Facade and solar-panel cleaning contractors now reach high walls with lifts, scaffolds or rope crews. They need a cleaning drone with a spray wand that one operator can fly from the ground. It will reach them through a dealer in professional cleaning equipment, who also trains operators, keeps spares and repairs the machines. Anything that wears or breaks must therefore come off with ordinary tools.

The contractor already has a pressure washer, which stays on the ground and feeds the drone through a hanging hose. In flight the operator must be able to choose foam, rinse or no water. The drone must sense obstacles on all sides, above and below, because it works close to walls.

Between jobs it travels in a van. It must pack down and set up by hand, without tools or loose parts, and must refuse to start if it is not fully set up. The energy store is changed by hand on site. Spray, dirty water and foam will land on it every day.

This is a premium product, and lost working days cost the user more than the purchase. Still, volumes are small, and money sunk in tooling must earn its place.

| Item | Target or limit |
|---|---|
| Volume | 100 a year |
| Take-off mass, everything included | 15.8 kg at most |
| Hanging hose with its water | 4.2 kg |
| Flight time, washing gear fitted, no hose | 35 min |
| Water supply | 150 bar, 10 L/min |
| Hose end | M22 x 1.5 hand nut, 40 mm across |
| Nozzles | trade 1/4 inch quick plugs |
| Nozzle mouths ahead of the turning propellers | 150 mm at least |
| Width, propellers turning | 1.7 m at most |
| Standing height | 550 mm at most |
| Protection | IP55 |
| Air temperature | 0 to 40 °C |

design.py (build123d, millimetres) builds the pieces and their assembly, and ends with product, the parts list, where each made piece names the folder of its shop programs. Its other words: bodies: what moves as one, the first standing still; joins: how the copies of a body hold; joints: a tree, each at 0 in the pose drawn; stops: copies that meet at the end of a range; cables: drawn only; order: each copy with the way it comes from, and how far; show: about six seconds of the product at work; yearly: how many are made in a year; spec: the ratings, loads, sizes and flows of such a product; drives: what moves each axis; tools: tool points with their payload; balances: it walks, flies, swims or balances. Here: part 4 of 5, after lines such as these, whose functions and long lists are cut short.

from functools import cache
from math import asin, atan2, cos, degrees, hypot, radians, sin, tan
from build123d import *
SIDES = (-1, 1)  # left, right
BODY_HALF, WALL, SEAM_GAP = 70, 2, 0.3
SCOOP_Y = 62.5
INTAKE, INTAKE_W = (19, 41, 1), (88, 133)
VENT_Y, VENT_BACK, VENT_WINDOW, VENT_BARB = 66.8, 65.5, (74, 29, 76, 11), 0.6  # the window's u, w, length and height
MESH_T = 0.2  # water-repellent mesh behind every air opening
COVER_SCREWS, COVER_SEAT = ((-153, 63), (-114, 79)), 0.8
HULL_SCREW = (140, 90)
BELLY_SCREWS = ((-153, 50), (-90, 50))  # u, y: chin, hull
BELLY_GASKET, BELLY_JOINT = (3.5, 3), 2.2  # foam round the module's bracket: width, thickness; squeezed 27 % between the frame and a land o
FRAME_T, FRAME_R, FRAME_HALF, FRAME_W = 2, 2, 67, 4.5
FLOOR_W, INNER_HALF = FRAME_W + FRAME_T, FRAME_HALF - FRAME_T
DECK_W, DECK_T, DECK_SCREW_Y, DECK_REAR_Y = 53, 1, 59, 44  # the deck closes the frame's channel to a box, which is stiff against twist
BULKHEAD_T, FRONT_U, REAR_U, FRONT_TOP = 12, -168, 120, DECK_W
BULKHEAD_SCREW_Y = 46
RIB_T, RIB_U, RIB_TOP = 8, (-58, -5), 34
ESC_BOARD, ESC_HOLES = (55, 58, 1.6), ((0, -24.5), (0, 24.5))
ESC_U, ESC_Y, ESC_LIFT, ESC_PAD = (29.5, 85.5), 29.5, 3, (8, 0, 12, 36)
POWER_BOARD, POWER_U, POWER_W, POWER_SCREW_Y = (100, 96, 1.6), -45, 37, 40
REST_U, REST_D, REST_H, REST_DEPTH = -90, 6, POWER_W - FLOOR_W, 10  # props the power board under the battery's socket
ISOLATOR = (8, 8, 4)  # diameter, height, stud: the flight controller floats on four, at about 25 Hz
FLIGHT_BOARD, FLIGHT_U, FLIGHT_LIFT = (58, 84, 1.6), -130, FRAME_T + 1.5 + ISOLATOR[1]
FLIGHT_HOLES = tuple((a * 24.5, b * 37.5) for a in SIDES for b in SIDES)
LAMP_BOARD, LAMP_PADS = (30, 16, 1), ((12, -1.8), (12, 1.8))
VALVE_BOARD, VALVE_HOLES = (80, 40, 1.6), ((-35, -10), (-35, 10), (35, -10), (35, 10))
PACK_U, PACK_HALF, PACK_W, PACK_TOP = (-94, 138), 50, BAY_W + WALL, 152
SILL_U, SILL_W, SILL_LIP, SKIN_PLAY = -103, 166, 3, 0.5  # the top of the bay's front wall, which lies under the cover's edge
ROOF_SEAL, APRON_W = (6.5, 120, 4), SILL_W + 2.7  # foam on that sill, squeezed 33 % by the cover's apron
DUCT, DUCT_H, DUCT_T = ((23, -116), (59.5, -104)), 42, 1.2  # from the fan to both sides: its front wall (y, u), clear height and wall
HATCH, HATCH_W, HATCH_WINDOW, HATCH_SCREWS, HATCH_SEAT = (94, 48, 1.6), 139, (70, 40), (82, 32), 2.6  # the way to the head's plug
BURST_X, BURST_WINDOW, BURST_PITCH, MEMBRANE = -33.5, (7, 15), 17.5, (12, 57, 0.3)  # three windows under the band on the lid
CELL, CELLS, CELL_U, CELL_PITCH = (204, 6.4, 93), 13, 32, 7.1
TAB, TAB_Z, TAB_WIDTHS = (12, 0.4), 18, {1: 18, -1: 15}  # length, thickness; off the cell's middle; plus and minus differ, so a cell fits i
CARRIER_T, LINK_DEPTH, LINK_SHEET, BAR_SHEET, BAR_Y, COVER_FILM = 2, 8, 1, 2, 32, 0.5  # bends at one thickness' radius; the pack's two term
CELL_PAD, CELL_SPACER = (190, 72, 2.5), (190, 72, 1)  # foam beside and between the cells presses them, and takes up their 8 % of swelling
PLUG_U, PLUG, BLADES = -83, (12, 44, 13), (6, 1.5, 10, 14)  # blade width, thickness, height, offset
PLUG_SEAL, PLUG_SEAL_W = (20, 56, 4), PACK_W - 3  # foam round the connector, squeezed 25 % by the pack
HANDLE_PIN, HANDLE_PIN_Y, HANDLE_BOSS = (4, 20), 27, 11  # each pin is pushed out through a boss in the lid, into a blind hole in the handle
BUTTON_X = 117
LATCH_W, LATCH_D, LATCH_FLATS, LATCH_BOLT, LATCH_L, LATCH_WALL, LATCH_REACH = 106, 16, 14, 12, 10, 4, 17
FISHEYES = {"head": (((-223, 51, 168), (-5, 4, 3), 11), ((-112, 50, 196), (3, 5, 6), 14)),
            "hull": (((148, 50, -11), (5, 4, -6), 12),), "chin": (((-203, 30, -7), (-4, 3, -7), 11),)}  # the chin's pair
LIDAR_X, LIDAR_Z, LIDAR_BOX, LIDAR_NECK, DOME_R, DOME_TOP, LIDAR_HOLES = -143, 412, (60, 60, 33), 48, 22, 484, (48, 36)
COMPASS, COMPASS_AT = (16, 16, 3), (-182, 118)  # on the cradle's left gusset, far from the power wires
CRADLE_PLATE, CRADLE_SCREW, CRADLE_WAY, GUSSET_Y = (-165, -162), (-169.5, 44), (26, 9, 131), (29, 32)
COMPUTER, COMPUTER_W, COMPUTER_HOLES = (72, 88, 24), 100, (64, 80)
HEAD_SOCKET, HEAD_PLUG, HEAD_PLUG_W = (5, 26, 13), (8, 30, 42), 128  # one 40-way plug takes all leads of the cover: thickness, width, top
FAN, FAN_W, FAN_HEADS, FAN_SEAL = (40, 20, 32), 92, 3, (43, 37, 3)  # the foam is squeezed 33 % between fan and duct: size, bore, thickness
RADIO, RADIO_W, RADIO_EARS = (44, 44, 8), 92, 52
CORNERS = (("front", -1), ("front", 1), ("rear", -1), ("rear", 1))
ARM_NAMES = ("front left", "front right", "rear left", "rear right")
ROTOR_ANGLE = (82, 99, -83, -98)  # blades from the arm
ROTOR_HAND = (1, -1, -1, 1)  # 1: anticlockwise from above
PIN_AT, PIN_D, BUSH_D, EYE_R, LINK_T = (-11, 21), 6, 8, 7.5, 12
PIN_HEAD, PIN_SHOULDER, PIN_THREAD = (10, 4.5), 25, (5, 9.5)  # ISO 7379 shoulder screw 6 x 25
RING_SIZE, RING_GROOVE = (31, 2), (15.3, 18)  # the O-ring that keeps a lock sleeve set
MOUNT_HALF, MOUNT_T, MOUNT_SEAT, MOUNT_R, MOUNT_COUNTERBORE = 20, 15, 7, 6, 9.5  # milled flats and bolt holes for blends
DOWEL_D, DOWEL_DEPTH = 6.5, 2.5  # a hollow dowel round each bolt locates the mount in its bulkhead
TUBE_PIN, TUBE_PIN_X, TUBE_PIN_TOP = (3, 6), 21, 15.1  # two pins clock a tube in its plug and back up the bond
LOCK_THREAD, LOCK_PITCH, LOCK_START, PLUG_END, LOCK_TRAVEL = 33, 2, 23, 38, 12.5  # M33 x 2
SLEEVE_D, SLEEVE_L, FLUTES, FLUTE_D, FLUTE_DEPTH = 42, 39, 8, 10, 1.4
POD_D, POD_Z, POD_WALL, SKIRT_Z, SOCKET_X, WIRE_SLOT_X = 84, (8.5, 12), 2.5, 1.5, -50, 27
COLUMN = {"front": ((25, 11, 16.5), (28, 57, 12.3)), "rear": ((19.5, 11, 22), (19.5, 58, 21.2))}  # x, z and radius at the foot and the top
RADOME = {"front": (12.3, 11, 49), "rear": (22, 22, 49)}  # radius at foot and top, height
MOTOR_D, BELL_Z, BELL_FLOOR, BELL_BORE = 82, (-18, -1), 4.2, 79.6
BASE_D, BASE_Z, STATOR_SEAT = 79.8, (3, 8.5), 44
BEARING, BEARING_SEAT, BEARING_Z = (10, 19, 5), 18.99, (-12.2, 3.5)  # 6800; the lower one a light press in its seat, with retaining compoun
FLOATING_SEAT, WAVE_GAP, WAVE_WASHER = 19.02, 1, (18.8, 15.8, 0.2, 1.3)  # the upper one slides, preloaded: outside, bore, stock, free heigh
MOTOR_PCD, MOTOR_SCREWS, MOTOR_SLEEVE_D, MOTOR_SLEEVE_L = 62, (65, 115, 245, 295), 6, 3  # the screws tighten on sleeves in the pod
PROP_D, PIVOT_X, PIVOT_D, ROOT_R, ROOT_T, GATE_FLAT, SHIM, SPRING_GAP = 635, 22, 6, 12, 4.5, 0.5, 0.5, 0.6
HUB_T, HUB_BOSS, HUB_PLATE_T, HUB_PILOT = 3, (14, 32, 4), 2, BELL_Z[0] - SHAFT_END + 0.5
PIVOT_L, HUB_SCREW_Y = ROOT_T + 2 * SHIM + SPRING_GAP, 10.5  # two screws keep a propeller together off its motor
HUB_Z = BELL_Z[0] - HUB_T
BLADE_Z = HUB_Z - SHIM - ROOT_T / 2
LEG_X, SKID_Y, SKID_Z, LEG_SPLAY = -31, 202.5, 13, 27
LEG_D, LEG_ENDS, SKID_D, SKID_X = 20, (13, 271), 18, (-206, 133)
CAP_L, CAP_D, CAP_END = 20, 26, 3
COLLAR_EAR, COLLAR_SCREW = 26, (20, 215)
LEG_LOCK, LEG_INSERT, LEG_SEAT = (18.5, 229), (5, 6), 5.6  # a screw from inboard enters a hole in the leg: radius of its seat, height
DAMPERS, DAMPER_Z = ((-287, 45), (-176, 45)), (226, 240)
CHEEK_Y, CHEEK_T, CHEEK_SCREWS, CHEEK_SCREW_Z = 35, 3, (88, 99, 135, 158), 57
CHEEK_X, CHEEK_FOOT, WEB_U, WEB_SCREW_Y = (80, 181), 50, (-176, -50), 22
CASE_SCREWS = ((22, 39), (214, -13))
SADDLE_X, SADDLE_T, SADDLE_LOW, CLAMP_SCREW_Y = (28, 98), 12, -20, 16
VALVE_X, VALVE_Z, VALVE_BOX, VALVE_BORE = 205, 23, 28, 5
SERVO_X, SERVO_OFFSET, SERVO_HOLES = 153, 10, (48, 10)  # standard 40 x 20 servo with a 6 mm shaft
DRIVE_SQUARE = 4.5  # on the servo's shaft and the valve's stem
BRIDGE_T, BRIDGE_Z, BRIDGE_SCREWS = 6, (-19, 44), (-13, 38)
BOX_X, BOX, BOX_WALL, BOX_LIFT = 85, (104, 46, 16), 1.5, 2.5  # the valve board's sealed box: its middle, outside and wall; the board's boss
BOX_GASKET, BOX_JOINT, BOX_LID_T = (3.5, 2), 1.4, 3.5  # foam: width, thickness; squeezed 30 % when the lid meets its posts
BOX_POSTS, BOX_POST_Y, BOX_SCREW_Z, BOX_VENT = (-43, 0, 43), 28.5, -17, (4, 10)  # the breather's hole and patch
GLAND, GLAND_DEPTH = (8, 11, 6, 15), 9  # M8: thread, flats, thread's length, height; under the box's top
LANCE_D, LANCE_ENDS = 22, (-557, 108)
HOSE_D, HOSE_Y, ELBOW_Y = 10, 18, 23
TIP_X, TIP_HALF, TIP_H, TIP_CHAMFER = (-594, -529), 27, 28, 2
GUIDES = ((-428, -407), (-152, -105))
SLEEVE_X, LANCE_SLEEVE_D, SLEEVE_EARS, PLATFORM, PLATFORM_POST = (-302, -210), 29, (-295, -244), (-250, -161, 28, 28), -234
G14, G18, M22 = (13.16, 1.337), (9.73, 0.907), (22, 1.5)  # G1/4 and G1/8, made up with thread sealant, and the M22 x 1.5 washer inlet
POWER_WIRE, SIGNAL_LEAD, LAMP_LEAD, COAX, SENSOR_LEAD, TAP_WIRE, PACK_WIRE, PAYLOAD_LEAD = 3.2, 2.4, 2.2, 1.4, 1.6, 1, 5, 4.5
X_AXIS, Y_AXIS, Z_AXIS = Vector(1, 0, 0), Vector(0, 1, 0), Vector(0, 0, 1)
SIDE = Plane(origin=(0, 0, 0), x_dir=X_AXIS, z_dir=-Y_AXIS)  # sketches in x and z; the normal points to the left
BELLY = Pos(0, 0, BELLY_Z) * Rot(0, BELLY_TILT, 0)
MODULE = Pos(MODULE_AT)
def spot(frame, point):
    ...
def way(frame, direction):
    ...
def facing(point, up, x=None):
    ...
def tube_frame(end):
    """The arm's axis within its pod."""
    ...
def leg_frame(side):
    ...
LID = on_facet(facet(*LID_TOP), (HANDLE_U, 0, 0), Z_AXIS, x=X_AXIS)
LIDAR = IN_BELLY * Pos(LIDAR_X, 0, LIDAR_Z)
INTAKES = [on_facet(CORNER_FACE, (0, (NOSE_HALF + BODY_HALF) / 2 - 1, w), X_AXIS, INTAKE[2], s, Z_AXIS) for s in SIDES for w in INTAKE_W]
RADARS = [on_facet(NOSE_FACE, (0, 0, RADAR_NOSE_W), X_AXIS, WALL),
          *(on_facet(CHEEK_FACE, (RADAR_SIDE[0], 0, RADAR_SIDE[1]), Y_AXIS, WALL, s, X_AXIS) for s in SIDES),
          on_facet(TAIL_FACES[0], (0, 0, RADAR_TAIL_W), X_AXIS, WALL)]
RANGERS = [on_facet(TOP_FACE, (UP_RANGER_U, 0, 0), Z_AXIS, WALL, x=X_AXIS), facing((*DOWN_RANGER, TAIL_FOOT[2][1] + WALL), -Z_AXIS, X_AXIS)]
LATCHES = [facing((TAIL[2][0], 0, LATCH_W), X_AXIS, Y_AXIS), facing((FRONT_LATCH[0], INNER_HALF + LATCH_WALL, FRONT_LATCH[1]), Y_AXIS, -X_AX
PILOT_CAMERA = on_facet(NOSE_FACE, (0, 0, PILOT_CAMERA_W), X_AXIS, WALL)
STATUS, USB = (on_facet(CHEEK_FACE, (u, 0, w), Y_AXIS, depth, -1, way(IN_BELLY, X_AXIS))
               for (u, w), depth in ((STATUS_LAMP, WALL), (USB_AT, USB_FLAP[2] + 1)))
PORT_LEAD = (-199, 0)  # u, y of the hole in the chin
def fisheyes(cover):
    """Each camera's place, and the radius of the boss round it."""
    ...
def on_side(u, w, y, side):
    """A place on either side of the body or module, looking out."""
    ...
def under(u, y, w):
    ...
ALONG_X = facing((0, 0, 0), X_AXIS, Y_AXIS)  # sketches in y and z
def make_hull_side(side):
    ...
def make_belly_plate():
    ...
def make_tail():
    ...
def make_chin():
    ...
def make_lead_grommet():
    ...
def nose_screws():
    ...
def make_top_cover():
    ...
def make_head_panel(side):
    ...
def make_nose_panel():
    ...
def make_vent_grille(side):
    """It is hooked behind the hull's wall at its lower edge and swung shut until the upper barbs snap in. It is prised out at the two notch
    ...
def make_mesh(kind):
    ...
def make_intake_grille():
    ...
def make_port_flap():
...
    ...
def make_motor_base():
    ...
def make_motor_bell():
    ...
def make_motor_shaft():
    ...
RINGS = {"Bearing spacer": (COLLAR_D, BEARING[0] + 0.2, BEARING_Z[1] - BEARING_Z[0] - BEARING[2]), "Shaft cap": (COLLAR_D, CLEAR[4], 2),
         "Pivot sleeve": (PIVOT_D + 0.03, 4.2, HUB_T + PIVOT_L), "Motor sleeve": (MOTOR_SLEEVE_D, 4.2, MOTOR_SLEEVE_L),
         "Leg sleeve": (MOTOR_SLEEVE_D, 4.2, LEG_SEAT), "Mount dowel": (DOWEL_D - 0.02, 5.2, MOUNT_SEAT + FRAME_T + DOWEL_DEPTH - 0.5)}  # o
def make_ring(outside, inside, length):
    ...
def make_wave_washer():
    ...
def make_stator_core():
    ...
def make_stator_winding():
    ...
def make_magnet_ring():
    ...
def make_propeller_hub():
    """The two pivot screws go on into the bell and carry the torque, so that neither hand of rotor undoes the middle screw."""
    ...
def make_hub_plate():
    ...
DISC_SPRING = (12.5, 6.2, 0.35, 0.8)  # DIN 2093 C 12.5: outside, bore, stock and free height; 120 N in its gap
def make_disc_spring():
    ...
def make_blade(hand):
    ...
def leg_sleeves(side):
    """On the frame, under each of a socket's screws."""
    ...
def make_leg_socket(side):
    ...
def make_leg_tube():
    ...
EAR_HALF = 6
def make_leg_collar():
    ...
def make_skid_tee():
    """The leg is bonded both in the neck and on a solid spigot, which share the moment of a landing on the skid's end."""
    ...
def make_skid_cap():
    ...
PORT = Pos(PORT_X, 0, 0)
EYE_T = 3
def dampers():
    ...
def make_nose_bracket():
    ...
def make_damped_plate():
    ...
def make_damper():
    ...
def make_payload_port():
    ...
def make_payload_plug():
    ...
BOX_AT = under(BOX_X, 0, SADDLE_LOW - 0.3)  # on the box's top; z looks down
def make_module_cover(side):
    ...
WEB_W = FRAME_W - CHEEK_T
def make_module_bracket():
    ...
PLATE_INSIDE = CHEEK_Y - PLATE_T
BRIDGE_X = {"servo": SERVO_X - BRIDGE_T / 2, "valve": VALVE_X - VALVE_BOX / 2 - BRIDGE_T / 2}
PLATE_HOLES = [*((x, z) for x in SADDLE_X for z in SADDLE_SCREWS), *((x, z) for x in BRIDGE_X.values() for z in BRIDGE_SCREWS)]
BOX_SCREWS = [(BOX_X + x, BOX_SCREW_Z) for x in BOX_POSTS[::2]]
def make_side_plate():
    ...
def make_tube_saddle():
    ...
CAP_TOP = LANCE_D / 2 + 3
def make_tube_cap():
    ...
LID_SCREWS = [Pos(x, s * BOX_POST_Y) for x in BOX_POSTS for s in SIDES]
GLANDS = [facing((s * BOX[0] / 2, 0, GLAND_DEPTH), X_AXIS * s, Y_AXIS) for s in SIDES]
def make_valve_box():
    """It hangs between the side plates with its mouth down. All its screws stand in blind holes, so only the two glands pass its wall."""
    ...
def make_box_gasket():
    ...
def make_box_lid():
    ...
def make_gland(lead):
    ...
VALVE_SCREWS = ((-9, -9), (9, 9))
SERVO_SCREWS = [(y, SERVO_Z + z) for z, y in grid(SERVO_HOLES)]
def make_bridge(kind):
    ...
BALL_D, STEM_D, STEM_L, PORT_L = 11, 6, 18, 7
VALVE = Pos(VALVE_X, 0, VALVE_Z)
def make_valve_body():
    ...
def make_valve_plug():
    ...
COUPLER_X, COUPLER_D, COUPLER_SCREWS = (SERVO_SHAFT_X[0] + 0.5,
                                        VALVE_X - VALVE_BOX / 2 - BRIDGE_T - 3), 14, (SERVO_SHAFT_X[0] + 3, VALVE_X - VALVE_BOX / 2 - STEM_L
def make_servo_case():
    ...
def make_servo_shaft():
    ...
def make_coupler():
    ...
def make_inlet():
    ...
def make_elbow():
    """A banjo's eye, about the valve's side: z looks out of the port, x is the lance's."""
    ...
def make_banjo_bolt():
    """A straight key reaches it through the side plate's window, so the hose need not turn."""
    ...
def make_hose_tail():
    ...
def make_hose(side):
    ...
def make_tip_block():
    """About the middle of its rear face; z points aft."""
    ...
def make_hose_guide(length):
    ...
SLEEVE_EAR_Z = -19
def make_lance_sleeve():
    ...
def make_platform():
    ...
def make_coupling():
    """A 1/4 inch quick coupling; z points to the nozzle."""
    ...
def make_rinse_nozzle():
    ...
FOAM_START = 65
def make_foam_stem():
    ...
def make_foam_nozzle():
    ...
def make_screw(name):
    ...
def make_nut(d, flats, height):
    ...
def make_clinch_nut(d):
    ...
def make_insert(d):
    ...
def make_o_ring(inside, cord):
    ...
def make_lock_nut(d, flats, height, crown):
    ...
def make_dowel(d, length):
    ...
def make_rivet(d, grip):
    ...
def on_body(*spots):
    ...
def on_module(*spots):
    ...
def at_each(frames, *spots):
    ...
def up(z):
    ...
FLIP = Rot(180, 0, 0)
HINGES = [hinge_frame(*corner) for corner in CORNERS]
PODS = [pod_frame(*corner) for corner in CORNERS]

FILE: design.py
TUBES = [pod * tube_frame(end) for pod, (end, _) in zip(PODS, CORNERS)]
ROTORS = [pod * Rot(0, 0, angle) for pod, angle in zip(PODS, ROTOR_ANGLE)]
PIVOTS = at_each(ROTORS, *(Rot(0, 0, turn) * Pos(PIVOT_X, 0) for turn in (0, 180)))
RADOMES = [pod * Pos(COLUMN[end][-1][0], 0, COLUMN[end][-1][1]) for pod, (end, _) in zip(PODS, CORNERS)]
LEGS = [leg_frame(side) for side in SIDES]
ESCS = on_body(*esc_places())
POWER, FLIGHT = on_body(Pos(POWER_U, 0, POWER_W), Pos(FLIGHT_U, 0, FRAME_W + FLIGHT_LIFT))
COLLARS = [leg * Rot(0, 0, turn) for leg, turn in zip(LEGS, (0, 180))]  # each with its lock screw inboard
FAN_AT = BELLY * COMPUTER_AT * FAN_ON * up(COMPUTER[2])
VALVE_PCB, BOX_LID = on_module(BOX_AT * up(BOX_WALL + BOX_LIFT), BOX_AT * up(BOX[2] + BOX_JOINT))
NOZZLES = [MODULE * facing((TIP_X[0], side * HOSE_Y, 0), -X_AXIS, Y_AXIS) for side in SIDES]
COUPLER = MODULE * Pos(COUPLER_X[0], 0, VALVE_Z) * ALONG_X
VALVE_PORTS = on_module(*(VALVE * on_side(0, 0, VALVE_BOX / 2, side) for side in SIDES))
PLATE_Z = HUB_Z - PIVOT_L - HUB_PLATE_T
CAMERAS = on_body(*(place for cover in FISHEYES for place, _ in fisheyes(cover)))

AT = {
    "Centre frame": [BELLY], "Front bulkhead": on_body(Pos(FRONT_U, 0)), "Rear bulkhead": on_body(Pos(REAR_U, 0)),
    "Leg rib": on_body(*(Pos(u, 0) for u in RIB_U)),
    "Deck": on_body(up(DECK_W)), "Deck nut": on_body(*(under(u, y, DECK_W) for u, y in BAY_SCREWS)),
    "Deck screw": on_body(*(Pos(u, y, DECK_W + DECK_T) for u, y in DECK_SCREWS)),
    "Belly gasket": on_body(up(FRAME_W - BELLY_GASKET[1])), "Lead grommet": on_body(Pos(*PORT_LEAD)),
    "Front grommet": on_body(Pos(FRONT_U, 0)), "Rear grommet": on_body(Pos(REAR_U, 0)), "Rib grommet": on_body(*(Pos(u, 0) for u in RIB_U)),
    "Bulkhead screw": on_body(*(under(u, s * BULKHEAD_SCREW_Y, FRAME_W) for u in (FRONT_U, REAR_U) for s in SIDES)),
    "Clinch nut": on_body(*(Pos(u, s * y, FLOOR_W) for u, y in BELLY_SCREWS for s in SIDES),
                          *(on_side(*HULL_SCREW, INNER_HALF, s) * FLIP for s in SIDES), *(Pos(FLIGHT_U + x, y, FLOOR_W) for x, y in FLIGHT_HOLES)),
    "Board isolator": at_each([FLIGHT], *(Pos(x, y, -ISOLATOR[1]) for x, y in FLIGHT_HOLES)), "Insulating film": at_each(ESCS, up(-ESC_LIFT)),
    "Heat sink": on_body(up(FRAME_W)), "Board spacer": on_body(up(FLOOR_W)), "Thermal pad": at_each(ESCS, Pos(*ESC_PAD[:2], -ESC_LIFT)),
    "Motor controller": ESCS, "Controller screw": at_each(ESCS, *(Pos(x, y, ESC_BOARD[2]) for x, y in ESC_HOLES)),
    "Board rest": on_body(Pos(REST_U, 0, FLOOR_W)), "Rest screw": on_body(under(REST_U, 0, FRAME_W)),
    "Power board": [POWER], "Battery socket": on_body(Pos(PLUG_U, 0, POWER_W + POWER_BOARD[2])),
    "Power board screw": at_each([POWER], *(Pos(x, y, POWER_BOARD[2]) for x, y in POWER_HOLES)),
    "Flight controller": [FLIGHT], "Flight board screw": at_each([FLIGHT], *(Pos(x, y, FLIGHT_BOARD[2]) for x, y in FLIGHT_HOLES)),
    "Battery bay": [BELLY], "Bay screw": on_body(*(Pos(u, y, PACK_W + 1) for u, y in BAY_SCREWS)),
    "Connector seal": on_body(Pos(PLUG_U, 0, PLUG_SEAL_W)), "Service hatch": on_body(HATCH_AT),
    "Hatch screw": at_each(on_body(*hatch_screws()), up(-HATCH_SEAT)), "Compass": on_body(on_side(*COMPASS_AT, GUSSET_Y[1], -1)),
    "Sensor cradle": [BELLY], "Cradle screw": on_body(*(Pos(CRADLE_SCREW[0], s * CRADLE_SCREW[1], FRONT_TOP + 3) for s in SIDES)),
    "Lidar": on_body(LIDAR), "Lidar window": on_body(LIDAR * up(DOME_TOP - LIDAR_Z - DOME_R)), "Lidar seal": on_body(LIDAR * up(LIDAR_BOX[2])),
    "Lidar screw": on_body(*(LIDAR * under(x, y, -3) for x, y in grid(LIDAR_HOLES))),
    "Vision computer": on_body(COMPUTER_AT), "Computer screw": on_body(*(COMPUTER_AT * under(x, y, -3) for x, y in grid(COMPUTER_HOLES))),
    "Fan": [FAN_AT], "Fan screw": on_body(*(COMPUTER_AT * place * up(COMPUTER[2] + FAN[1] - FAN_HEADS) for place in FAN_SCREWS)),
    "Fan seal": on_body(DUCT_MOUTH * FLIP), "Head plug": on_body(COMPUTER_AT * Pos(HEAD_PLUG_W - COMPUTER_W, 0)),
    "Roof seal": on_body(Pos(SILL_U + DUCT_T + 0.3 + ROOF_SEAL[0] / 2, 0, SILL_W)),
    "Radio": on_body(RADIO_AT), "Radio screw": on_body(*(RADIO_AT * Pos(s * RADIO_EARS / 2, 0, 2) for s in SIDES)),
    "Left side": [BELLY], "Right side": [BELLY], "Belly plate": [BELLY], "Tail": [BELLY], "Chin": [BELLY], "Top cover": [BELLY],
    "Nose panel": [BELLY], "Left head panel": [BELLY], "Right head panel": [BELLY], "Left vent grille": [BELLY], "Right vent grille": [BELLY],
    "Intake grille": on_body(*INTAKES), "Intake mesh": at_each(on_body(*INTAKES), up(INTAKE[2] - WALL - MESH_T)),
    "Vent mesh": on_body(*(Pos(0, y, 0) * SIDE.location for y in (MESH_T - VENT_BACK, VENT_BACK))),
    "Outlet mesh": on_body(*(Pos(0, y, 0) * SIDE.location for y in (MESH_T + WALL - SCOOP_Y, SCOOP_Y - WALL))),
    "Belly screw": on_body(*(under(u, s * y, 1.7) for u, y in BELLY_SCREWS for s in SIDES)),
    "Hull screw": on_body(*(on_side(*HULL_SCREW, BODY_HALF - 1, s) for s in SIDES)),
    "Cover screw": on_body(*(on_side(u, w, BODY_HALF - COVER_SEAT, s) for u, w in COVER_SCREWS for s in SIDES)),
    "Fisheye camera": CAMERAS, "Pilot camera": on_body(PILOT_CAMERA), "Radar": on_body(*RADARS), "Rangefinder": on_body(*RANGERS),
    "Status lamp": on_body(STATUS), "USB socket": on_body(USB), "Port flap": on_body(USB * up(1)),
    "Latch barrel": on_body(*LATCHES), "Latch nut": at_each(on_body(*LATCHES), up(-LATCH_WALL) * FLIP), "Latch knob": on_body(*LATCHES),

    "Battery case": [BELLY], "Battery lid": [BELLY], "Battery handle": [BELLY],
    "Handle pin": on_body(*(HANDLE * on_side(0, 0, HANDLE_PIN_Y, s) for s in SIDES)),
    "Cell": on_body(*(Pos(CELL_U, cell_y(k), CELL_W) * Rot(90 - 90 * plus_up(k), 0, 0) for k in range(CELLS))),
    "Cell pad": on_body(*(on_side(CELL_U, CELL_W, cell_y(CELLS - 1) + CELL[1] / 2, s) for s in SIDES)),
    "Cell spacer": on_body(*(on_side(CELL_U, CELL_W, cell_y(k + 0.5) - CELL_SPACER[2] / 2, 1) for k in range(CELLS - 1))),
    "Tab carrier": on_body(CARRIER), "Cell link": on_body(*(CARRIER * Pos(cell_y(k + 0.5), -plus_up(k) * TAB_Z) for k in range(CELLS - 1))),
    "Terminal bar": on_body(*(CARRIER * Rot(0, 0, turn) * Pos(BAR_Y, 0, LINK_DEPTH) for turn in (180, 0))),
    "Terminal insert": at_each(on_body(CARRIER * up(LINK_DEPTH)), *TERMINALS), "Terminal screw": at_each(on_body(MANAGER_AT * up(1.6)), *TERMINALS),
    "Link cover": on_body(MANAGER_AT * up(-COVER_FILM)), "Battery manager": on_body(MANAGER_AT),
    "Battery plug": on_body(Pos(PLUG_U, 0, PACK_W)), "Battery button": on_body(LID * Pos(BUTTON_X, 0, -0.5)),
    "Burst membrane": on_body(BURST_AT),

    "Front left mount": HINGES[:1], "Front right mount": HINGES[1:2], "Rear left mount": HINGES[2:3], "Rear right mount": HINGES[3:],

    "Mount bolt": [hinge * place * up(MOUNT_SEAT) for hinge, corner in zip(HINGES, CORNERS) for place in mount_bolts(*corner)],
    "Mount dowel": [hinge * place * up(0.1 - FRAME_T - DOWEL_DEPTH) for hinge, corner in zip(HINGES, CORNERS) for place in mount_bolts(*corner)],
    "Lock sensor": [hinge * sensor_seat(*corner) for hinge, corner in zip(HINGES, CORNERS)],
    "Conduit cuff": [hinge * facing((0, 0, 0), way(pin_seat(*corner), Z_AXIS), X_AXIS) for hinge, corner in zip(HINGES, CORNERS)],
    "Tube pin": at_each(HINGES, *(facing((TUBE_PIN_X, 0, s * (TUBE_PIN_TOP - TUBE_PIN[1])), Z_AXIS * s) for s in SIDES)),
    "Hinge screw": [hinge * pin_seat(*corner) for hinge, corner in zip(HINGES, CORNERS)],
    "Lock ring": at_each(HINGES, ALONG_X * up(sum(RING_GROOVE) / 2)), "Hinge bush": at_each(HINGES, Pos(*PIN_AT, -LINK_T / 2)), "Arm plug": HINGES,
    "Lock sleeve": at_each(HINGES, ALONG_X),
    **{f"{name.capitalize()} arm tube": [tube_place(*corner)] for name, corner in zip(ARM_NAMES, CORNERS)},
    "Front pod": PODS[:2], "Rear pod": PODS[2:], "Arm cover": TUBES[:2],
    "Pod rivet": at_each(TUBES, *(on_side(RIVET_X, 0, RIVET_SEAT, s) for s in SIDES)), "Lamp board": at_each(PODS, LAMP_AT),
    "Lamp lens": at_each(PODS, LENS_AT),
    "Front radome": RADOMES[:2], "Rear radome": RADOMES[2:], "Radio antenna": at_each(RADOMES[:2], facing((0, 0, 26), X_AXIS, Z_AXIS)),
    "Satellite antenna": at_each(RADOMES[2:], up(RADOME["rear"][2] - 1.6)),
    "Motor base": PODS, "Motor sleeve": at_each(PODS, *(Pos(x, y, POD_Z[0]) for x, y in motor_screws())),
    "Motor screw": at_each(PODS, *(Pos(x, y, POD_Z[0] + MOTOR_SLEEVE_L) for x, y in motor_screws())), "Stator": PODS, "Stator winding": PODS,
    "Bearing outer ring": at_each(PODS, *map(up, BEARING_Z)), "Bearing inner ring": at_each(PODS, *map(up, BEARING_Z)),
    "Bearing spacer": at_each(PODS, up(BEARING_Z[0] + BEARING[2])), "Wave washer": at_each(PODS, up(BEARING_Z[1] - (WAVE_GAP + WAVE_WASHER[3]) / 2)),
    "Motor shaft": ROTORS, "Motor bell": ROTORS, "Magnet ring": ROTORS, "Shaft cap": at_each(ROTORS, up(BASE_Z[1])),
    "Shaft screw": at_each(ROTORS, up(BASE_Z[1] + RINGS["Shaft cap"][2])),
    "Propeller hub": at_each(ROTORS, up(BELL_Z[0])), "Hub plate": at_each(ROTORS, up(PLATE_Z)),
    "Propeller screw": at_each(ROTORS, *(under(x * PIVOT_X, 0, PLATE_Z) for x in (-1, 0, 1))),
    "Hub screw": at_each(ROTORS, *(under(0, s * HUB_SCREW_Y, PLATE_Z) for s in SIDES)),
    "Pivot sleeve": at_each(PIVOTS, up(HUB_Z - PIVOT_L)), "Blade shim": at_each(PIVOTS, up(HUB_Z - SHIM), up(HUB_Z - 2 * SHIM - ROOT_T)),
    "Disc spring": at_each(PIVOTS, up(HUB_Z - PIVOT_L - (DISC_SPRING[3] - SPRING_GAP) / 2)),
    "Anticlockwise blade": at_each([p for k, p in enumerate(PIVOTS) if ROTOR_HAND[k // 2] > 0], up(BLADE_Z)),
    "Clockwise blade": at_each([p for k, p in enumerate(PIVOTS) if ROTOR_HAND[k // 2] < 0], up(BLADE_Z)),

    "Left leg socket": [BELLY], "Right leg socket": [BELLY],
    "Leg sleeve": on_body(*(p for s in SIDES for p in leg_sleeves(s))), "Leg screw": on_body(*(p * up(LEG_SEAT) for s in SIDES for p in leg_sleeves(s))),
    "Leg collar": COLLARS, "Collar screw": at_each(COLLARS, on_side(*COLLAR_SCREW, EAR_HALF, -1)),
    "Collar nut": at_each(COLLARS, on_side(*COLLAR_SCREW, EAR_HALF - 2.5, 1) * Rot(0, 0, 30)),
    "Collar insert": at_each(COLLARS, on_side(0, LEG_LOCK[1], LEG_LOCK[0], 1)), "Leg lock screw": at_each(COLLARS, on_side(0, LEG_LOCK[1], LEG_LOCK[0], 1)),
    "Leg tube": at_each(LEGS, up(LEG_ENDS[0])), "Skid tee": LEGS,
    "Skid tube": [Pos(SKID_X[0] + CAP_END, s * SKID_Y, SKID_Z) * ALONG_X for s in SIDES],
    "Skid cap": [facing((x, s * SKID_Y, SKID_Z), (-x, 0, 0)) for s in SIDES for x in SKID_X],

    "Nose bracket": [PORT], "Nose screw": at_each(on_body(*nose_screws()), up(3)), "Damped plate": [PORT], "Payload port": [PORT],
    "Payload plug": [PORT],
    "Damper": at_each([PORT], *(Pos(x, y, DAMPER_Z[0]) for x, y in dampers())),
    "Damper nut": at_each([PORT], *(Pos(x, y, DAMPER_Z[1] + EYE_T) for x, y in dampers())),
    "Damper screw": at_each([PORT], *(under(x, y, DAMPER_Z[0] - EYE_T) for x, y in dampers())),

    "Module bracket": [BELLY], "Bracket screw": on_body(*(under(u, s * WEB_SCREW_Y, WEB_W) for u in (FRONT_U, RIB_U[0]) for s in SIDES)),
    "Cheek screw": on_module(*(on_side(x, CHEEK_SCREW_Z, CHEEK_Y + CHEEK_T, s) for s in SIDES for x in CHEEK_SCREWS)),
    "Cheek nut": on_module(*(on_side(x, CHEEK_SCREW_Z, PLATE_INSIDE, s) * FLIP for s in SIDES for x in CHEEK_SCREWS)),
    "Side plate": on_module(*(Pos(0, y, 0) * SIDE.location for y in (-PLATE_INSIDE, CHEEK_Y))),
    "Plate screw": on_module(*(on_side(x, z, CHEEK_Y, s) for s in SIDES for x, z in PLATE_HOLES)),
    "Tube saddle": on_module(*(Pos(x, 0) for x in SADDLE_X)), "Tube cap": on_module(*(Pos(x, 0) for x in SADDLE_X)),
    "Clamp screw": on_module(*(Pos(x, s * CLAMP_SCREW_Y, CAP_TOP) for x in SADDLE_X for s in SIDES)),
    "Servo bridge": on_module(Pos(BRIDGE_X["servo"], 0)), "Valve bridge": on_module(Pos(BRIDGE_X["valve"], 0)), "Servo": [MODULE],
    "Servo shaft": [MODULE], "Servo screw": on_module(*(Pos(SERVO_X + 2.5, y, z) * ALONG_X for y, z in SERVO_SCREWS)), "Valve coupler": [COUPLER],
    "Set screw": on_module(*(Pos(x, 0, VALVE_Z + DRIVE_SQUARE / 2 + 4) for x in COUPLER_SCREWS)), "Valve body": on_module(VALVE),
    "Valve plug": on_module(VALVE),
    "Valve screw": on_module(*(facing((BRIDGE_X["valve"] - BRIDGE_T / 2, y, VALVE_Z + z), -X_AXIS) for y, z in VALVE_SCREWS)),
    "Water inlet": on_module(VALVE * Pos(VALVE_BOX / 2 + 6, 0) * ALONG_X),
    "Elbow": VALVE_PORTS, "Banjo bolt": VALVE_PORTS,
    "Valve board": [VALVE_PCB], "Valve board screw": at_each([VALVE_PCB], *(Pos(x, y, VALVE_BOARD[2]) for x, y in VALVE_HOLES)),
    "Valve box": on_module(BOX_AT), "Box screw": on_module(*(on_side(x, z, CHEEK_Y, s) for s in SIDES for x, z in BOX_SCREWS)),
    "Box gasket": on_module(BOX_AT * up(BOX[2])), "Box lid": [BOX_LID], "Lid screw": at_each([BOX_LID * up(BOX_LID_T)], *LID_SCREWS),
    "Box breather": [BOX_LID * FLIP], "Supply gland": on_module(BOX_AT * GLANDS[0]), "Servo gland": on_module(BOX_AT * GLANDS[1]),
    "Gland nut": on_module(*(BOX_AT * place * up(-BOX_WALL) * FLIP for place in GLANDS)),
    "Left module cover": [MODULE], "Right module cover": [MODULE],
    "Module screw": on_module(*(on_side(x, z, CHEEK_Y + 3, s) for s in SIDES for x, z in CASE_SCREWS)),
    "Lance tube": on_module(Pos(LANCE_ENDS[0], 0) * ALONG_X), "Lance collar": on_module(Pos(GUIDES[0][0], 0) * ALONG_X),
    "Hose guide": on_module(Pos(GUIDES[1][0], 0) * ALONG_X),
    "Lance sleeve": [MODULE], "Sleeve screw": on_module(*(on_side(x, SLEEVE_EAR_Z, 5, -1) for x in SLEEVE_EARS)),
    "Sleeve nut": on_module(*(on_side(x, SLEEVE_EAR_Z, 5, 1) for x in SLEEVE_EARS)),
    "Lance platform": [MODULE], "Platform screw": on_module(*(Pos(PLATFORM_POST + 4 * s, 0, PLATFORM[3] + 3) for s in SIDES)),
    "Tip block": on_module(Pos(TIP_X[1], 0) * ALONG_X), "Hose tail": on_module(*(Pos(TIP_X[1], s * HOSE_Y) * ALONG_X for s in SIDES)),
    "Rinse hose": [MODULE], "Foam hose": [MODULE],
    "Quick coupling": NOZZLES, "Rinse nozzle": NOZZLES[:1], "Foam stem": NOZZLES[1:], "Foam nozzle": [NOZZLES[1] * up(FOAM_START)],
}

SCREWS = {  # all machine screws go in with medium thread lock
    "ISO7380 M3x6": ("Flight board screw", "Hull screw", "Module screw"),
    "ISO7380 M3x8": ("Bulkhead screw", "Power board screw", "Cradle screw", "Lidar screw", "Computer screw", "Belly screw",
                     "Damper screw", "Plate screw", "Servo screw", "Hub screw"),
    "ISO7380 M3x10": ("Controller screw", "Bay screw", "Valve screw"), "ISO7380 M3x16": ("Sleeve screw",), "ISO7380 M3x25": ("Fan screw",),
    "ISO7380 M4x8": ("Deck screw", "Motor screw", "Shaft screw", "Cheek screw"), "ISO7380 M4x10": ("Leg lock screw", "Terminal screw"), "ISO7380 M4x12": ("Bracket screw",),
    "ISO7380 M4x16": ("Propeller screw", "Leg screw", "Collar screw"),
    "ISO7380 M4x20": ("Clamp screw",), "ISO4762 M5x20": ("Mount bolt",), "ISO4026 M3x4": ("Set screw",),
    "TAPPING 2.9x9.5": ("Cover screw", "Rest screw", "Radio screw", "Nose screw", "Platform screw", "Hatch screw", "Box screw",
                        "Valve board screw", "Lid screw"),
}
SCREW = {name: size for size, names in SCREWS.items() for name in names}


def copies(name, piece=None):
    piece = piece or make_screw(SCREW[name])
    return [place * piece for place in AT[name]]


if __name__ == "__main__":
    assembly = Compound(children=[
        *copies("Centre frame", make_centre_frame()),  # Centre frame
        *copies("Front bulkhead", make_cross_member("front")),  # Front bulkhead
        *copies("Rear bulkhead", make_cross_member("rear")),  # Rear bulkhead
        *copies("Leg rib", make_cross_member("rib")),  # Leg rib
        *copies("Deck", make_deck()),  # Deck
        *copies("Deck nut", make_clinch_nut(3)),  # Deck nut
        *copies("Deck screw"),  # Deck screw
        *copies("Belly gasket", make_belly_gasket()),  # Belly gasket
        *copies("Lead grommet", make_lead_grommet()),  # Lead grommet
        *copies("Front grommet", make_grommet("front")),  # Front grommet
        *copies("Rear grommet", make_grommet("rear")),  # Rear grommet
        *copies("Rib grommet", make_grommet("rib")),  # Rib grommet
        *copies("Bulkhead screw"),  # Bulkhead screw
        *copies("Clinch nut", make_clinch_nut(3)),  # Clinch nut
        *copies("Board isolator", make_isolator()),  # Board isolator
        *copies("Heat sink", make_heat_sink()),  # Heat sink
        *copies("Board spacer", make_board_spacer()),  # Board spacer
        *copies("Insulating film", make_insulating_film()),  # Insulating film
        *copies("Thermal pad", make_slab(*ESC_PAD[2:], ESC_LIFT + 0.5)),  # Thermal pad
        *copies("Motor controller", make_board(ESC_BOARD, ESC_HOLES)),  # Motor controller
        *copies("Controller screw"),  # Controller screw
        *copies("Power board", make_board(POWER_BOARD, POWER_HOLES, POWER_LEADS)),  # Power board
        *copies("Battery socket", make_battery_socket()),  # Battery socket
        *copies("Connector seal", make_connector_seal()),  # Connector seal
        *copies("Board rest", make_board_rest()),  # Board rest
        *copies("Rest screw"),  # Rest screw
        *copies("Power board screw"),  # Power board screw
        *copies("Flight controller", make_board(FLIGHT_BOARD, FLIGHT_HOLES)),  # Flight controller
        *copies("Flight board screw"),  # Flight board screw
        *copies("Battery bay", make_battery_bay()),  # Battery bay
        *copies("Bay screw"),  # Bay screw
        *copies("Service hatch", make_service_hatch()),  # Service hatch
        *copies("Hatch screw"),  # Hatch screw
        *copies("Sensor cradle", make_sensor_cradle()),  # Sensor cradle
        *copies("Cradle screw"),  # Cradle screw
        *copies("Lidar", make_lidar()),  # Lidar
        *copies("Lidar window", make_lidar_dome()),  # Lidar window
        *copies("Lidar screw"),  # Lidar screw
        *copies("Lidar seal", make_lidar_seal()),  # Lidar seal
        *copies("Vision computer", make_computer()),  # Vision computer
        *copies("Computer screw"),  # Computer screw
        *copies("Fan", make_fan()),  # Fan
        *copies("Fan screw"),  # Fan screw
        *copies("Fan seal", make_fan_seal()),  # Fan seal
        *copies("Roof seal", make_slab(*ROOF_SEAL)),  # Roof seal
        *copies("Head plug", make_head_plug()),  # Head plug
        *copies("Radio", make_radio()),  # Radio
        *copies("Radio screw"),  # Radio screw
        *copies("Compass", make_slab(*COMPASS)),  # Compass
        *copies("Left side", make_hull_side(-1)),  # Left side
        *copies("Right side", make_hull_side(1)),  # Right side
        *copies("Belly plate", make_belly_plate()),  # Belly plate
        *copies("Tail", make_tail()),  # Tail
        *copies("Chin", make_chin()),  # Chin
        *copies("Top cover", make_top_cover()),  # Top cover
        *copies("Nose panel", make_nose_panel()),  # Nose panel
        *copies("Left head panel", make_head_panel(-1)),  # Left head panel
        *copies("Right head panel", make_head_panel(1)),  # Right head panel
        *copies("Left vent grille", make_vent_grille(-1)),  # Left vent grille
        *copies("Right vent grille", make_vent_grille(1)),  # Right vent grille
        *copies("Intake grille", make_intake_grille()),  # Intake grille
        *copies("Vent mesh", make_mesh("vent")),  # Vent mesh
        *copies("Intake mesh", make_mesh("intake")),  # Intake mesh
        *copies("Outlet mesh", make_mesh("outlet")),  # Outlet mesh
        *copies("Belly screw"),  # Belly screw
        *copies("Hull screw"),  # Hull screw
        *copies("Cover screw"),  # Cover screw
        *copies("Fisheye camera", make_fisheye()),  # Fisheye camera
        *copies("Pilot camera", make_pilot_camera()),  # Pilot camera
        *copies("Radar", make_radar()),  # Radar
        *copies("Rangefinder", make_rangefinder()),  # Rangefinder
        *copies("Status lamp", make_led()),  # Status lamp
        *copies("USB socket", make_usb_socket()),  # USB socket
        *copies("Port flap", make_port_flap()),  # Port flap
        *copies("Latch barrel", make_latch_barrel()),  # Latch barrel
        *copies("Latch nut", make_nut(LATCH_D, 19, 4)),  # Latch nut
        *copies("Latch knob", make_latch_knob()),  # Latch knob
        *copies("Battery case", make_battery_case()),  # Battery case
        *copies("Battery lid", make_battery_lid()),  # Battery lid
        *copies("Battery handle", make_battery_handle()),  # Battery handle
        *copies("Handle pin", make_dowel(4, 20)),  # Handle pin
        *copies("Cell", make_cell()),  # Cell
        *copies("Cell link", make_cell_link()),  # Cell link
        *copies("Cell pad", make_slab(*CELL_PAD)),  # Cell pad
        *copies("Cell spacer", make_slab(*CELL_SPACER)),  # Cell spacer
        *copies("Tab carrier", make_tab_carrier()),  # Tab carrier
        *copies("Terminal bar", make_terminal_bar()),  # Terminal bar
        *copies("Terminal insert", make_insert(4)),  # Terminal insert
        *copies("Terminal screw"),  # Terminal screw
        *copies("Link cover", make_link_cover()),  # Link cover
        *copies("Battery manager", make_battery_manager()),  # Battery manager
        *copies("Battery plug", make_battery_plug()),  # Battery plug
        *copies("Battery button", make_button()),  # Battery button
        *copies("Burst membrane", make_slab(*MEMBRANE)),  # Burst membrane
        *copies("Front left mount", make_arm_mount("front", -1)),  # Front left mount
        *copies("Front right mount", make_arm_mount("front", 1)),  # Front right mount
        *copies("Rear left mount", make_arm_mount("rear", -1)),  # Rear left mount
        *copies("Rear right mount", make_arm_mount("rear", 1)),  # Rear right mount
        *copies("Mount bolt"),  # Mount bolt
        *copies("Mount dowel", make_ring(*RINGS["Mount dowel"])),  # Mount dowel
        *copies("Lock sensor", make_lock_sensor()),  # Lock sensor
        *copies("Conduit cuff", make_conduit_cuff()),  # Conduit cuff
        *copies("Hinge screw", make_hinge_screw()),  # Hinge screw
        *copies("Hinge bush", make_ring(BUSH_D + 0.04, PIN_D - 0.03, LINK_T)),  # Hinge bush
        *copies("Arm plug", make_arm_plug()),  # Arm plug
        *copies("Lock sleeve", make_lock_sleeve()),  # Lock sleeve
        *copies("Lock ring", make_o_ring(*RING_SIZE)),  # Lock ring
        *copies("Front left arm tube", make_arm_tube("front", -1)),  # Front left arm tube
        *copies("Front right arm tube", make_arm_tube("front", 1)),  # Front right arm tube
        *copies("Rear left arm tube", make_arm_tube("rear", -1)),  # Rear left arm tube
        *copies("Rear right arm tube", make_arm_tube("rear", 1)),  # Rear right arm tube
        *copies("Tube pin", make_dowel(*TUBE_PIN)),  # Tube pin
        *copies("Front pod", make_pod("front")),  # Front pod
        *copies("Rear pod", make_pod("rear")),  # Rear pod
        *copies("Pod rivet", make_rivet(3, RIVET_GRIP)),  # Pod rivet
        *copies("Arm cover", make_arm_cover()),  # Arm cover
        *copies("Lamp board", make_board(LAMP_BOARD)),  # Lamp board
        *copies("Lamp lens", make_lamp_lens()),  # Lamp lens
        *copies("Front radome", make_radome("front")),  # Front radome
        *copies("Rear radome", make_radome("rear")),  # Rear radome
        *copies("Radio antenna", make_slab(38, 12, 1)),  # Radio antenna
        *copies("Satellite antenna", make_satellite_antenna()),  # Satellite antenna
        *copies("Motor base", make_motor_base()),  # Motor base
        *copies("Motor sleeve", make_ring(*RINGS["Motor sleeve"])),  # Motor sleeve
        *copies("Motor screw"),  # Motor screw
        *copies("Stator", make_stator_core()),  # Stator
        *copies("Stator winding", make_stator_winding()),  # Stator winding
        *copies("Bearing outer ring", make_ring(BEARING[1], 13.3, BEARING[2])),  # Bearing outer ring
        *copies("Bearing inner ring", make_ring(12.9, BEARING[0], BEARING[2])),  # Bearing inner ring
        *copies("Bearing spacer", make_ring(*RINGS["Bearing spacer"])),  # Bearing spacer
        *copies("Wave washer", make_wave_washer()),  # Wave washer
        *copies("Motor shaft", make_motor_shaft()),  # Motor shaft
        *copies("Motor bell", make_motor_bell()),  # Motor bell
        *copies("Magnet ring", make_magnet_ring()),  # Magnet ring
        *copies("Shaft cap", make_ring(*RINGS["Shaft cap"])),  # Shaft cap
        *copies("Shaft screw"),  # Shaft screw
        *copies("Propeller hub", make_propeller_hub()),  # Propeller hub
        *copies("Hub plate", make_hub_plate()),  # Hub plate
        *copies("Hub screw"),  # Hub screw
        *copies("Propeller screw"),  # Propeller screw
        *copies("Pivot sleeve", make_ring(*RINGS["Pivot sleeve"])),  # Pivot sleeve
        *copies("Blade shim", make_ring(16, PIVOT_D + 0.2, SHIM)),  # Blade shim
        *copies("Disc spring", make_disc_spring()),  # Disc spring
        *copies("Anticlockwise blade", make_blade(1)),  # Anticlockwise blade
        *copies("Clockwise blade", make_blade(-1)),  # Clockwise blade
        *copies("Left leg socket", make_leg_socket(-1)),  # Left leg socket
        *copies("Right leg socket", make_leg_socket(1)),  # Right leg socket
        *copies("Leg screw"),  # Leg screw
        *copies("Leg sleeve", make_ring(*RINGS["Leg sleeve"])),  # Leg sleeve
        *copies("Leg collar", make_leg_collar()),  # Leg collar
        *copies("Collar screw"),  # Collar screw
        *copies("Collar nut", make_lock_nut(4, 7, 3.2, 5)),  # Collar nut
        *copies("Collar insert", make_insert(4)),  # Collar insert
        *copies("Leg lock screw"),  # Leg lock screw
        *copies("Leg tube", make_leg_tube()),  # Leg tube
        *copies("Skid tee", make_skid_tee()),  # Skid tee
        *copies("Skid tube", make_tube(SKID_D, SKID_X[1] - SKID_X[0] - 2 * CAP_END)),  # Skid tube
        *copies("Skid cap", make_skid_cap()),  # Skid cap
        *copies("Nose bracket", make_nose_bracket()),  # Nose bracket
        *copies("Nose screw"),  # Nose screw
        *copies("Damped plate", make_damped_plate()),  # Damped plate
        *copies("Payload port", make_payload_port()),  # Payload port
        *copies("Payload plug", make_payload_plug()),  # Payload plug
        *copies("Damper", make_damper()),  # Damper
        *copies("Damper nut", make_lock_nut(3, 5.5, 2.4, 4)),  # Damper nut
        *copies("Damper screw"),  # Damper screw
        *copies("Module bracket", make_module_bracket()),  # Module bracket
        *copies("Bracket screw"),  # Bracket screw
        *copies("Cheek screw"),  # Cheek screw
        *copies("Cheek nut", make_clinch_nut(4)),  # Cheek nut
        *copies("Side plate", make_side_plate()),  # Side plate
        *copies("Plate screw"),  # Plate screw
        *copies("Tube saddle", make_tube_saddle()),  # Tube saddle
        *copies("Tube cap", make_tube_cap()),  # Tube cap
        *copies("Clamp screw"),  # Clamp screw
        *copies("Servo bridge", make_bridge("servo")),  # Servo bridge
        *copies("Valve bridge", make_bridge("valve")),  # Valve bridge
        *copies("Servo", make_servo_case()),  # Servo
        *copies("Servo shaft", make_servo_shaft()),  # Servo shaft
        *copies("Servo screw"),  # Servo screw
        *copies("Valve coupler", make_coupler()),  # Valve coupler
        *copies("Set screw"),  # Set screw
        *copies("Valve body", make_valve_body()),  # Valve body
        *copies("Valve plug", make_valve_plug()),  # Valve plug
        *copies("Valve screw"),  # Valve screw
        *copies("Water inlet", make_inlet()),  # Water inlet
        *copies("Elbow", make_elbow()),  # Elbow
        *copies("Banjo bolt", make_banjo_bolt()),  # Banjo bolt
        *copies("Valve board", make_board(VALVE_BOARD, VALVE_HOLES)),  # Valve board
        *copies("Valve board screw"),  # Valve board screw
        *copies("Valve box", make_valve_box()),  # Valve box
        *copies("Box screw"),  # Box screw
        *copies("Box gasket", make_box_gasket()),  # Box gasket
        *copies("Box lid", make_box_lid()),  # Box lid
        *copies("Lid screw"),  # Lid screw
        *copies("Box breather", make_slab(BOX_VENT[1], BOX_VENT[1], MEMBRANE[2])),  # Box breather
        *copies("Supply gland", make_gland(PAYLOAD_LEAD)),  # Supply gland
        *copies("Servo gland", make_gland(SIGNAL_LEAD)),  # Servo gland
        *copies("Gland nut", make_nut(*GLAND[:2], 2.5)),  # Gland nut
        *copies("Left module cover", make_module_cover(-1)),  # Left module cover
        *copies("Right module cover", make_module_cover(1)),  # Right module cover
        *copies("Module screw"),  # Module screw
        *copies("Lance tube", make_tube(LANCE_D, LANCE_ENDS[1] - LANCE_ENDS[0])),  # Lance tube
        *copies("Lance collar", make_hose_guide(GUIDES[0][1] - GUIDES[0][0])),  # Lance collar
        *copies("Hose guide", make_hose_guide(GUIDES[1][1] - GUIDES[1][0])),  # Hose guide
        *copies("Lance sleeve", make_lance_sleeve()),  # Lance sleeve
        *copies("Sleeve screw"),  # Sleeve screw
        *copies("Sleeve nut", make_lock_nut(3, 5.5, 2.4, 4)),  # Sleeve nut
        *copies("Lance platform", make_platform()),  # Lance platform
        *copies("Platform screw"),  # Platform screw
        *copies("Tip block", make_tip_block()),  # Tip block
        *copies("Hose tail", make_hose_tail()),  # Hose tail
        *copies("Rinse hose", make_hose(-1)),  # Rinse hose
        *copies("Foam hose", make_hose(1)),  # Foam hose
        *copies("Quick coupling", make_coupling()),  # Quick coupling
        *copies("Rinse nozzle", make_rinse_nozzle()),  # Rinse nozzle
        *copies("Foam stem", make_foam_stem()),  # Foam stem
        *copies("Foam nozzle", make_foam_nozzle()),  # Foam nozzle
    ])


# The product

GREY, BLACK, CARBON = "#47484d paint", "#222326 paint", "#27282b plastic"
ANODISED, HARD_ANODISED, DARK, GLASS = "#1d1e21 anodised", "#404146 anodised", "#18191b plastic", "#0b0c10 plastic"
AL75, AL61, AL52, STAINLESS = "aluminium 7075-T6", "aluminium 6061-T6", "aluminium 5052-H32", "stainless steel 303"
CLEAR_ANODISED, ZINC_FLAKE = "#b9bcc0 anodised", "#1b1c1e zinc flake"
STAINLESS_SCREWS = ("Cheek screw", "Plate screw", "Clamp screw", "Servo screw", "Set screw", "Valve screw", "Valve board screw", "Box screw", "Lid screw",
                    "Module screw")  # in the wet module


def made(material, finish, *names, **more):
    return {name: {"folder": name.lower().replace(" ", "_"), "material": material, "finish": finish, **more} for name in names}


def bought(what, finish, material, grams=None, **more):
    return {"bought": what, "finish": finish, "material": material, **({"grams": grams} if grams else {}), **more}


def thread(size, start, end, male=False):
    d, pitch = size if isinstance(size, tuple) else (size, PITCH[size])
    return {"male": male, "d": d, "pitch": pitch, "from": list(start), "to": list(end)}


def each(name, *numbers):
    return [f"{name}-{k}" for k in numbers or range(1, len(AT[name]) + 1)]


def share(name, k, of=4):
    """The copies of a piece that belong to the k-th of that many like assemblies."""
    count = len(AT[name]) // of
    return each(name, *range(k * count + 1, (k + 1) * count + 1))

def place_of(copy):
    name, _, number = copy.rpartition("-")
    return AT[name][int(number) - 1]


def xyz(vector):
    return [round(v, 4) for v in vector]


MOTOR = "frameless outrunner motor 7210, 24N28P, N42SH magnets, 110 rpm/V, 48 V 25 A 1200 W"
SERVO = "waterproof servo 7.4 V 2 A 3.4 N m with potentiometer, 180 deg, 6 mm shaft with 4.5 square"
SELECTOR = "three-way plug valve DN5, 250 bar, PTFE seats"
LATCH_UNIT = "half-turn latch M16, double-D barrel, with wing knob, end stops and detents"
LIDAR_UNIT = "rotating lidar 360 x 59 deg, 12 V 6.5 W"
HOSE = "thermoplastic pressure hose DN5, 280 bar, with crimp ferrules"
LOCK = (LOCK_THREAD, LOCK_PITCH)
HALF_VALVE = VALVE_BOX / 2

PIECES = {
    **made("PA12", GREY, "Left side", "Right side", "Belly plate", "Tail", "Chin", "Top cover", "Nose panel", "Left head panel", "Right head panel",
           "Battery lid", "Left leg socket", "Right leg socket", "Leg collar"),
    **made("PA12", "#3c3d41 paint", "Battery handle"), **made("PC-ABS V0", "#3c3d41 plastic", "Battery case"),
    **made("PA12", "#35363a paint", "Left vent grille", "Right vent grille"),
    **made("PA12", BLACK, "Front pod", "Rear pod", "Front radome", "Rear radome", "Arm cover", "Skid tee", "Nose bracket", "Damped plate",
           "Left module cover", "Right module cover", "Lance collar", "Hose guide", "Lance sleeve", "Lance platform"),
    **made("PA12", "#303135 paint", "Valve box", "Box lid"),  # the paint closes the powder's pores
    **made("PA12", "#c9c9c4 plastic", "Sensor cradle", "Front grommet", "Rear grommet", "Rib grommet", "Tab carrier"),
    **made("PA12", "#303135 paint", "Battery bay", "Service hatch"),
    **made(AL52, CLEAR_ANODISED, "Centre frame", "Deck"), **made(AL52, ANODISED, "Module bracket", "Intake grille"),
    **made(AL75, CLEAR_ANODISED, "Front bulkhead", "Rear bulkhead", "Leg rib"),
    **made(AL75, HARD_ANODISED, *(f"{n.capitalize()} mount" for n in ARM_NAMES)),
    **made(AL75, HARD_ANODISED, "Arm plug", threads=[thread(LOCK, (LOCK_START, 0, 0), (PLUG_END, 0, 0), True)]),
    **made(AL61, HARD_ANODISED, "Lock sleeve", threads=[thread(LOCK, (0, 0, SLEEVE_L), (0, 0, LOCK_START))]),
    **made(AL75, ANODISED, "Motor base", "Motor bell", "Propeller hub", "Hub plate"), **made("aluminium 6063-T6", ANODISED, "Heat sink"),
    **made(AL61, ANODISED, "Tip block", "Side plate"),
    **made(AL61, CLEAR_ANODISED, "Tube saddle", "Tube cap", "Servo bridge", "Valve bridge"), **made(AL61, "aluminium", "Bearing spacer"),
    **made(STAINLESS, "stainless steel", "Motor shaft", "Shaft cap", "Pivot sleeve", "Motor sleeve", "Leg sleeve", "Mount dowel", "Valve coupler"),
    **made("PA6-GF30", "#242528 plastic", "Anticlockwise blade", "Clockwise blade"), **made("rubber EPDM", "black rubber", "Skid cap"),
    **made("rubber EPDM", "#47484d rubber", "Port flap"), **made("PET", "white plastic", "Insulating film", "Link cover"),
    **made("foam", "black rubber", "Connector seal", "Belly gasket", "Roof seal", "Fan seal", "Lidar seal", "Box gasket"),
    **made("aluminium 1050-H14", "aluminium", "Cell link", "Terminal bar"), **made("acrylic", "#d8d8d4 plastic", "Lamp lens"),
    **made("acetal (POM)", "black plastic", "Board spacer", "Board rest"),
    **made("FR4", "green plastic", "Motor controller", "Power board", "Flight controller", "Lamp board", "Valve board"),
    **{name: {"bought": size, "finish": "stainless steel" if name in STAINLESS_SCREWS else ZINC_FLAKE} for name, size in SCREW.items()},
    "Clinch nut": {"bought": "CLINCH M3"}, "Deck nut": {"bought": "CLINCH M3"}, "Cheek nut": {"bought": "CLINCH M4", "finish": "stainless steel"},
    "Handle pin": {"bought": f"ISO2338 {HANDLE_PIN[0]}x{HANDLE_PIN[1]}"}, "Tube pin": {"bought": f"ISO2338 {TUBE_PIN[0]}x{TUBE_PIN[1]}", "finish": "stainless steel"},
    **{name: {"bought": f"INSERT M4x{LEG_INSERT[1]}"} for name in ("Collar insert", "Terminal insert")},
    "Board isolator": bought("silicone gel mount 8 x 8, 0.3 N/mm, M3 stud and socket", "#d7d9dc rubber", "silicone", 1,
                             threads=[thread(3, (0, 0, 0), (0, 0, -ISOLATOR[2]), True), thread(3, (0, 0, ISOLATOR[1]), (0, 0, ISOLATOR[1] - 5.5))]),
    **{f"{kind} mesh": bought(f"water-repellent filter mesh 0.2 mm, {pores} micron, die-cut, with adhesive rim", "black plastic", "PET")
       for kind, pores in (("Vent", 50), ("Intake", 50), ("Outlet", 150))},
    "Burst membrane": bought("vent membrane on polyester fleece, self-adhesive, bursts at 0.15 bar", "#2c2d30 plastic", "PET"),
    "Box breather": bought("waterproof vent membrane on polyester fleece, self-adhesive", "white plastic", "PET"),
    "Lead grommet": bought("rubber grommet for a 4 mm lead and a 6 mm hole", "black rubber", "rubber EPDM"),
    **{f"{name} gland": bought("cable gland M8 x 1.25 with sealing washer, for 2 to 4.5 mm, IP68", "black plastic", "PA6",
                               threads=[thread((GLAND[0], 1.25), (0, 0, 0), (0, 0, -GLAND[2]), True)]) for name in ("Supply", "Servo")},
    "Gland nut": bought("gland lock nut M8 x 1.25", "black plastic", "PA6", threads=[thread((GLAND[0], 1.25), (0, 0, 0), (0, 0, 2.5))]),
    "Wave washer": bought("wave spring washer 15.8 x 18.8 x 0.2, bearing preload", "stainless steel", "stainless spring steel 301", flexible=True),
    "Conduit cuff": bought("end cuff with 72 mm of corrugated conduit 12 mm", "black plastic", "PA6", 2),
    "Lock sensor": bought("sealed all-metal (factor 1) inductive proximity sensor 4 mm, flush, 1.5 mm on aluminium, 12 V 10 mA, NPN", "stainless steel", "stainless steel 304", 0.4),
    "Compass": bought("three-axis magnetometer module 3.3 V, I2C, potted", "black plastic", "FR4", 2),
    "Hinge screw": bought("shoulder screw ISO 7379 6 x 25, M5", ZINC_FLAKE, "alloy steel 42CrMo4",
                          threads=[thread(5, (0, 0, -PIN_SHOULDER), (0, 0, -PIN_SHOULDER - PIN_THREAD[1]), True)]),
    "Lock ring": {"bought": f"ORING {RING_SIZE[0]}x{RING_SIZE[1]}", "material": "rubber EPDM"},
    "Pod rivet": {"bought": f"RIVET 3x{RIVET_GRIP}", "finish": ZINC_FLAKE},
    "Disc spring": bought("disc spring washer DIN 2093 C 12.5 x 6.2 x 0.35", "stainless steel", "stainless spring steel 301", flexible=True),
    "Collar nut": {"bought": "ISO10511 M4", "finish": ZINC_FLAKE}, "Damper nut": {"bought": "ISO10511 M3", "finish": ZINC_FLAKE},
    "Sleeve nut": {"bought": "ISO10511 M3", "finish": ZINC_FLAKE}, "Bearing outer ring": {"bought": "BEARING 6800"},
    "Bearing inner ring": {"bought": "BEARING 6800"},
    "Thermal pad": bought("thermal pad 3.5 mm, 6 W/mK, self-adhesive", "#7f9fc4 rubber", "silicone"),
    "Hinge bush": bought("friction bush 6 x 8 x 12, bronze with PTFE liner, 2 N m on its pin", "bronze", "phosphor bronze"),
    "Blade shim": bought("PTFE thrust washer 6 x 16 x 0.5", "white plastic", "PTFE"),
    **{f"{name.capitalize()} arm tube": bought(f"carbon fibre tube 28 x 26, ground, cut and drilled for the {name} arm", CARBON, "carbon fibre", grams)
       for name, grams in zip(ARM_NAMES, (48, 48, 40, 40))},
    "Leg tube": bought("carbon fibre tube 20 x 18, cut, notched and drilled", CARBON, "carbon fibre", 24),
    "Skid tube": bought("carbon fibre tube 18 x 16", CARBON, "carbon fibre", 27),
    "Lance tube": bought("carbon fibre tube 22 x 20", CARBON, "carbon fibre", 68),
    "Stator": bought(MOTOR, "steel", "electrical steel M270-35A", 100), "Stator winding": bought(MOTOR, "copper", "copper", 68),
    "Magnet ring": bought(MOTOR, "nickel", "steel", 56),
    "Radio antenna": bought("dipole antenna 2.4 and 5.8 GHz", "green plastic", "FR4", 2),
    "Satellite antenna": bought("GNSS helix antenna L1 L2, active 3.3 V", "#c8a24a plastic", "plastic", 14),
    "Lidar": bought(LIDAR_UNIT, DARK, "aluminium", 240, threads=[thread(3, (x, y, 0), (x, y, 7)) for x, y in grid(LIDAR_HOLES)]),
    "Lidar window": bought(LIDAR_UNIT, "#0c3f73 plastic", "PC", 8),
    "Vision computer": bought("vision computer 25 W on carrier board, 18 to 60 V in, with heat sink and sensor outlets",
                              "aluminium", "aluminium", 135,
                              threads=[*(thread(3, (x, y, 0), (x, y, 6.6)) for x, y in grid(COMPUTER_HOLES)),
                                       *(thread(3, *(spot(place, (0, 0, COMPUTER[2] - depth)) for depth in (0, 9))) for place in FAN_SCREWS)]),
    "Fan": bought("fan 40 x 20, 12 V 3 W, 6.3 L/s, 210 Pa, IP68", "black plastic", "PBT", 35),
    "Head plug": bought("40-way plug with friction lock and side outlet, 1 A a pin", "black plastic", "PBT-GF30", 6),
    "Radio": bought("video link and RTK receiver module 12 V 6 W", "nickel", "aluminium", 32),
    "Fisheye camera": bought("sealed fisheye camera 3.3 V 0.3 W", GLASS, "glass", 4),
    "Pilot camera": bought("pilot camera 1080p, 5 V 1 W", GLASS, "glass", 9),
    "Radar": bought("millimetre-wave radar module 60 GHz, 5 V 1.5 W", "green plastic", "FR4", 10),
    "Rangefinder": bought("infrared time-of-flight rangefinder 5 V 0.5 W", GLASS, "PC", 3),
    "Status lamp": bought("amber indicator LED 5 mm, 5 V with resistor", "#e6d25a plastic", "PC", 0.4),
    "USB socket": bought("sealed USB-C service socket", "nickel", "brass", 3),
    "Latch barrel": bought(LATCH_UNIT, DARK, "PA6-GF30", threads=[thread((LATCH_D, 1), (0, 0, -LATCH_WALL), (0, 0, -LATCH_L), True)]),
    "Latch knob": bought(LATCH_UNIT, DARK, "zinc"),
    "Latch nut": bought("panel nut M16 x 1", DARK, "PA6-GF30", threads=[thread((LATCH_D, 1), (0, 0, 0), (0, 0, 4))]),
    "Cell": bought("lithium-ion pouch cell 3.7 V 20.25 Ah, 13 in series: battery 48.2 V 977 Wh", "aluminium", "aluminium", 318),
    "Battery manager": bought("battery management and protection board 13S 120 A, with power switch, fuse, balancer and thermistor, and a serial link",
                              "green plastic", "FR4", 70),
    "Cell pad": bought("soft foam pad 2.5 mm, self-adhesive", "#55565a rubber", "foam"),
    "Cell spacer": bought("soft foam pad 1 mm, adhesive on both sides", "#55565a rubber", "foam"),
    "Battery plug": bought("blade battery connector 60 V 120 A with 3 data pins, floating receptacle", "black plastic", "PBT-GF30", 18),
    "Battery socket": bought("blade battery connector 60 V 120 A with 3 data pins, board header", "black plastic", "PBT-GF30", 24),
    "Battery button": bought("sealed push button with charge gauge LEDs", "#303135 plastic", "PC", 3),
    "Damper": bought("rubber vibration damper 16 x 14, M3 stud and socket", "black rubber", "rubber EPDM", 4,
                     threads=[thread(3, (0, 0, 0), (0, 0, 6)), thread(3, (0, 0, 14), (0, 0, 26), True)]),
    "Payload port": bought("round payload socket 24 V 5 A with data", DARK, "PBT-GF30", 16),
    "Payload plug": bought("round payload plug 24 V 5 A with data", DARK, "PBT-GF30", 9),
    "Servo": bought(SERVO, "black plastic", "aluminium", 62), "Servo shaft": bought(SERVO, "stainless steel", "stainless steel 304", 2),
    "Valve body": bought(SELECTOR, "stainless steel", "stainless steel 316", 165, threads=[
        thread(G14, (HALF_VALVE + 6, 0, 0), (HALF_VALVE - 4, 0, 0)),
        *(thread(G18, (0, s * HALF_VALVE, 0), (0, s * (HALF_VALVE - PORT_L), 0)) for s in SIDES),
        *(thread(3, (-HALF_VALVE, y, z), (7 - HALF_VALVE, y, z)) for y, z in VALVE_SCREWS)]),
    "Valve plug": bought(SELECTOR, "stainless steel", "stainless steel 316", 17),
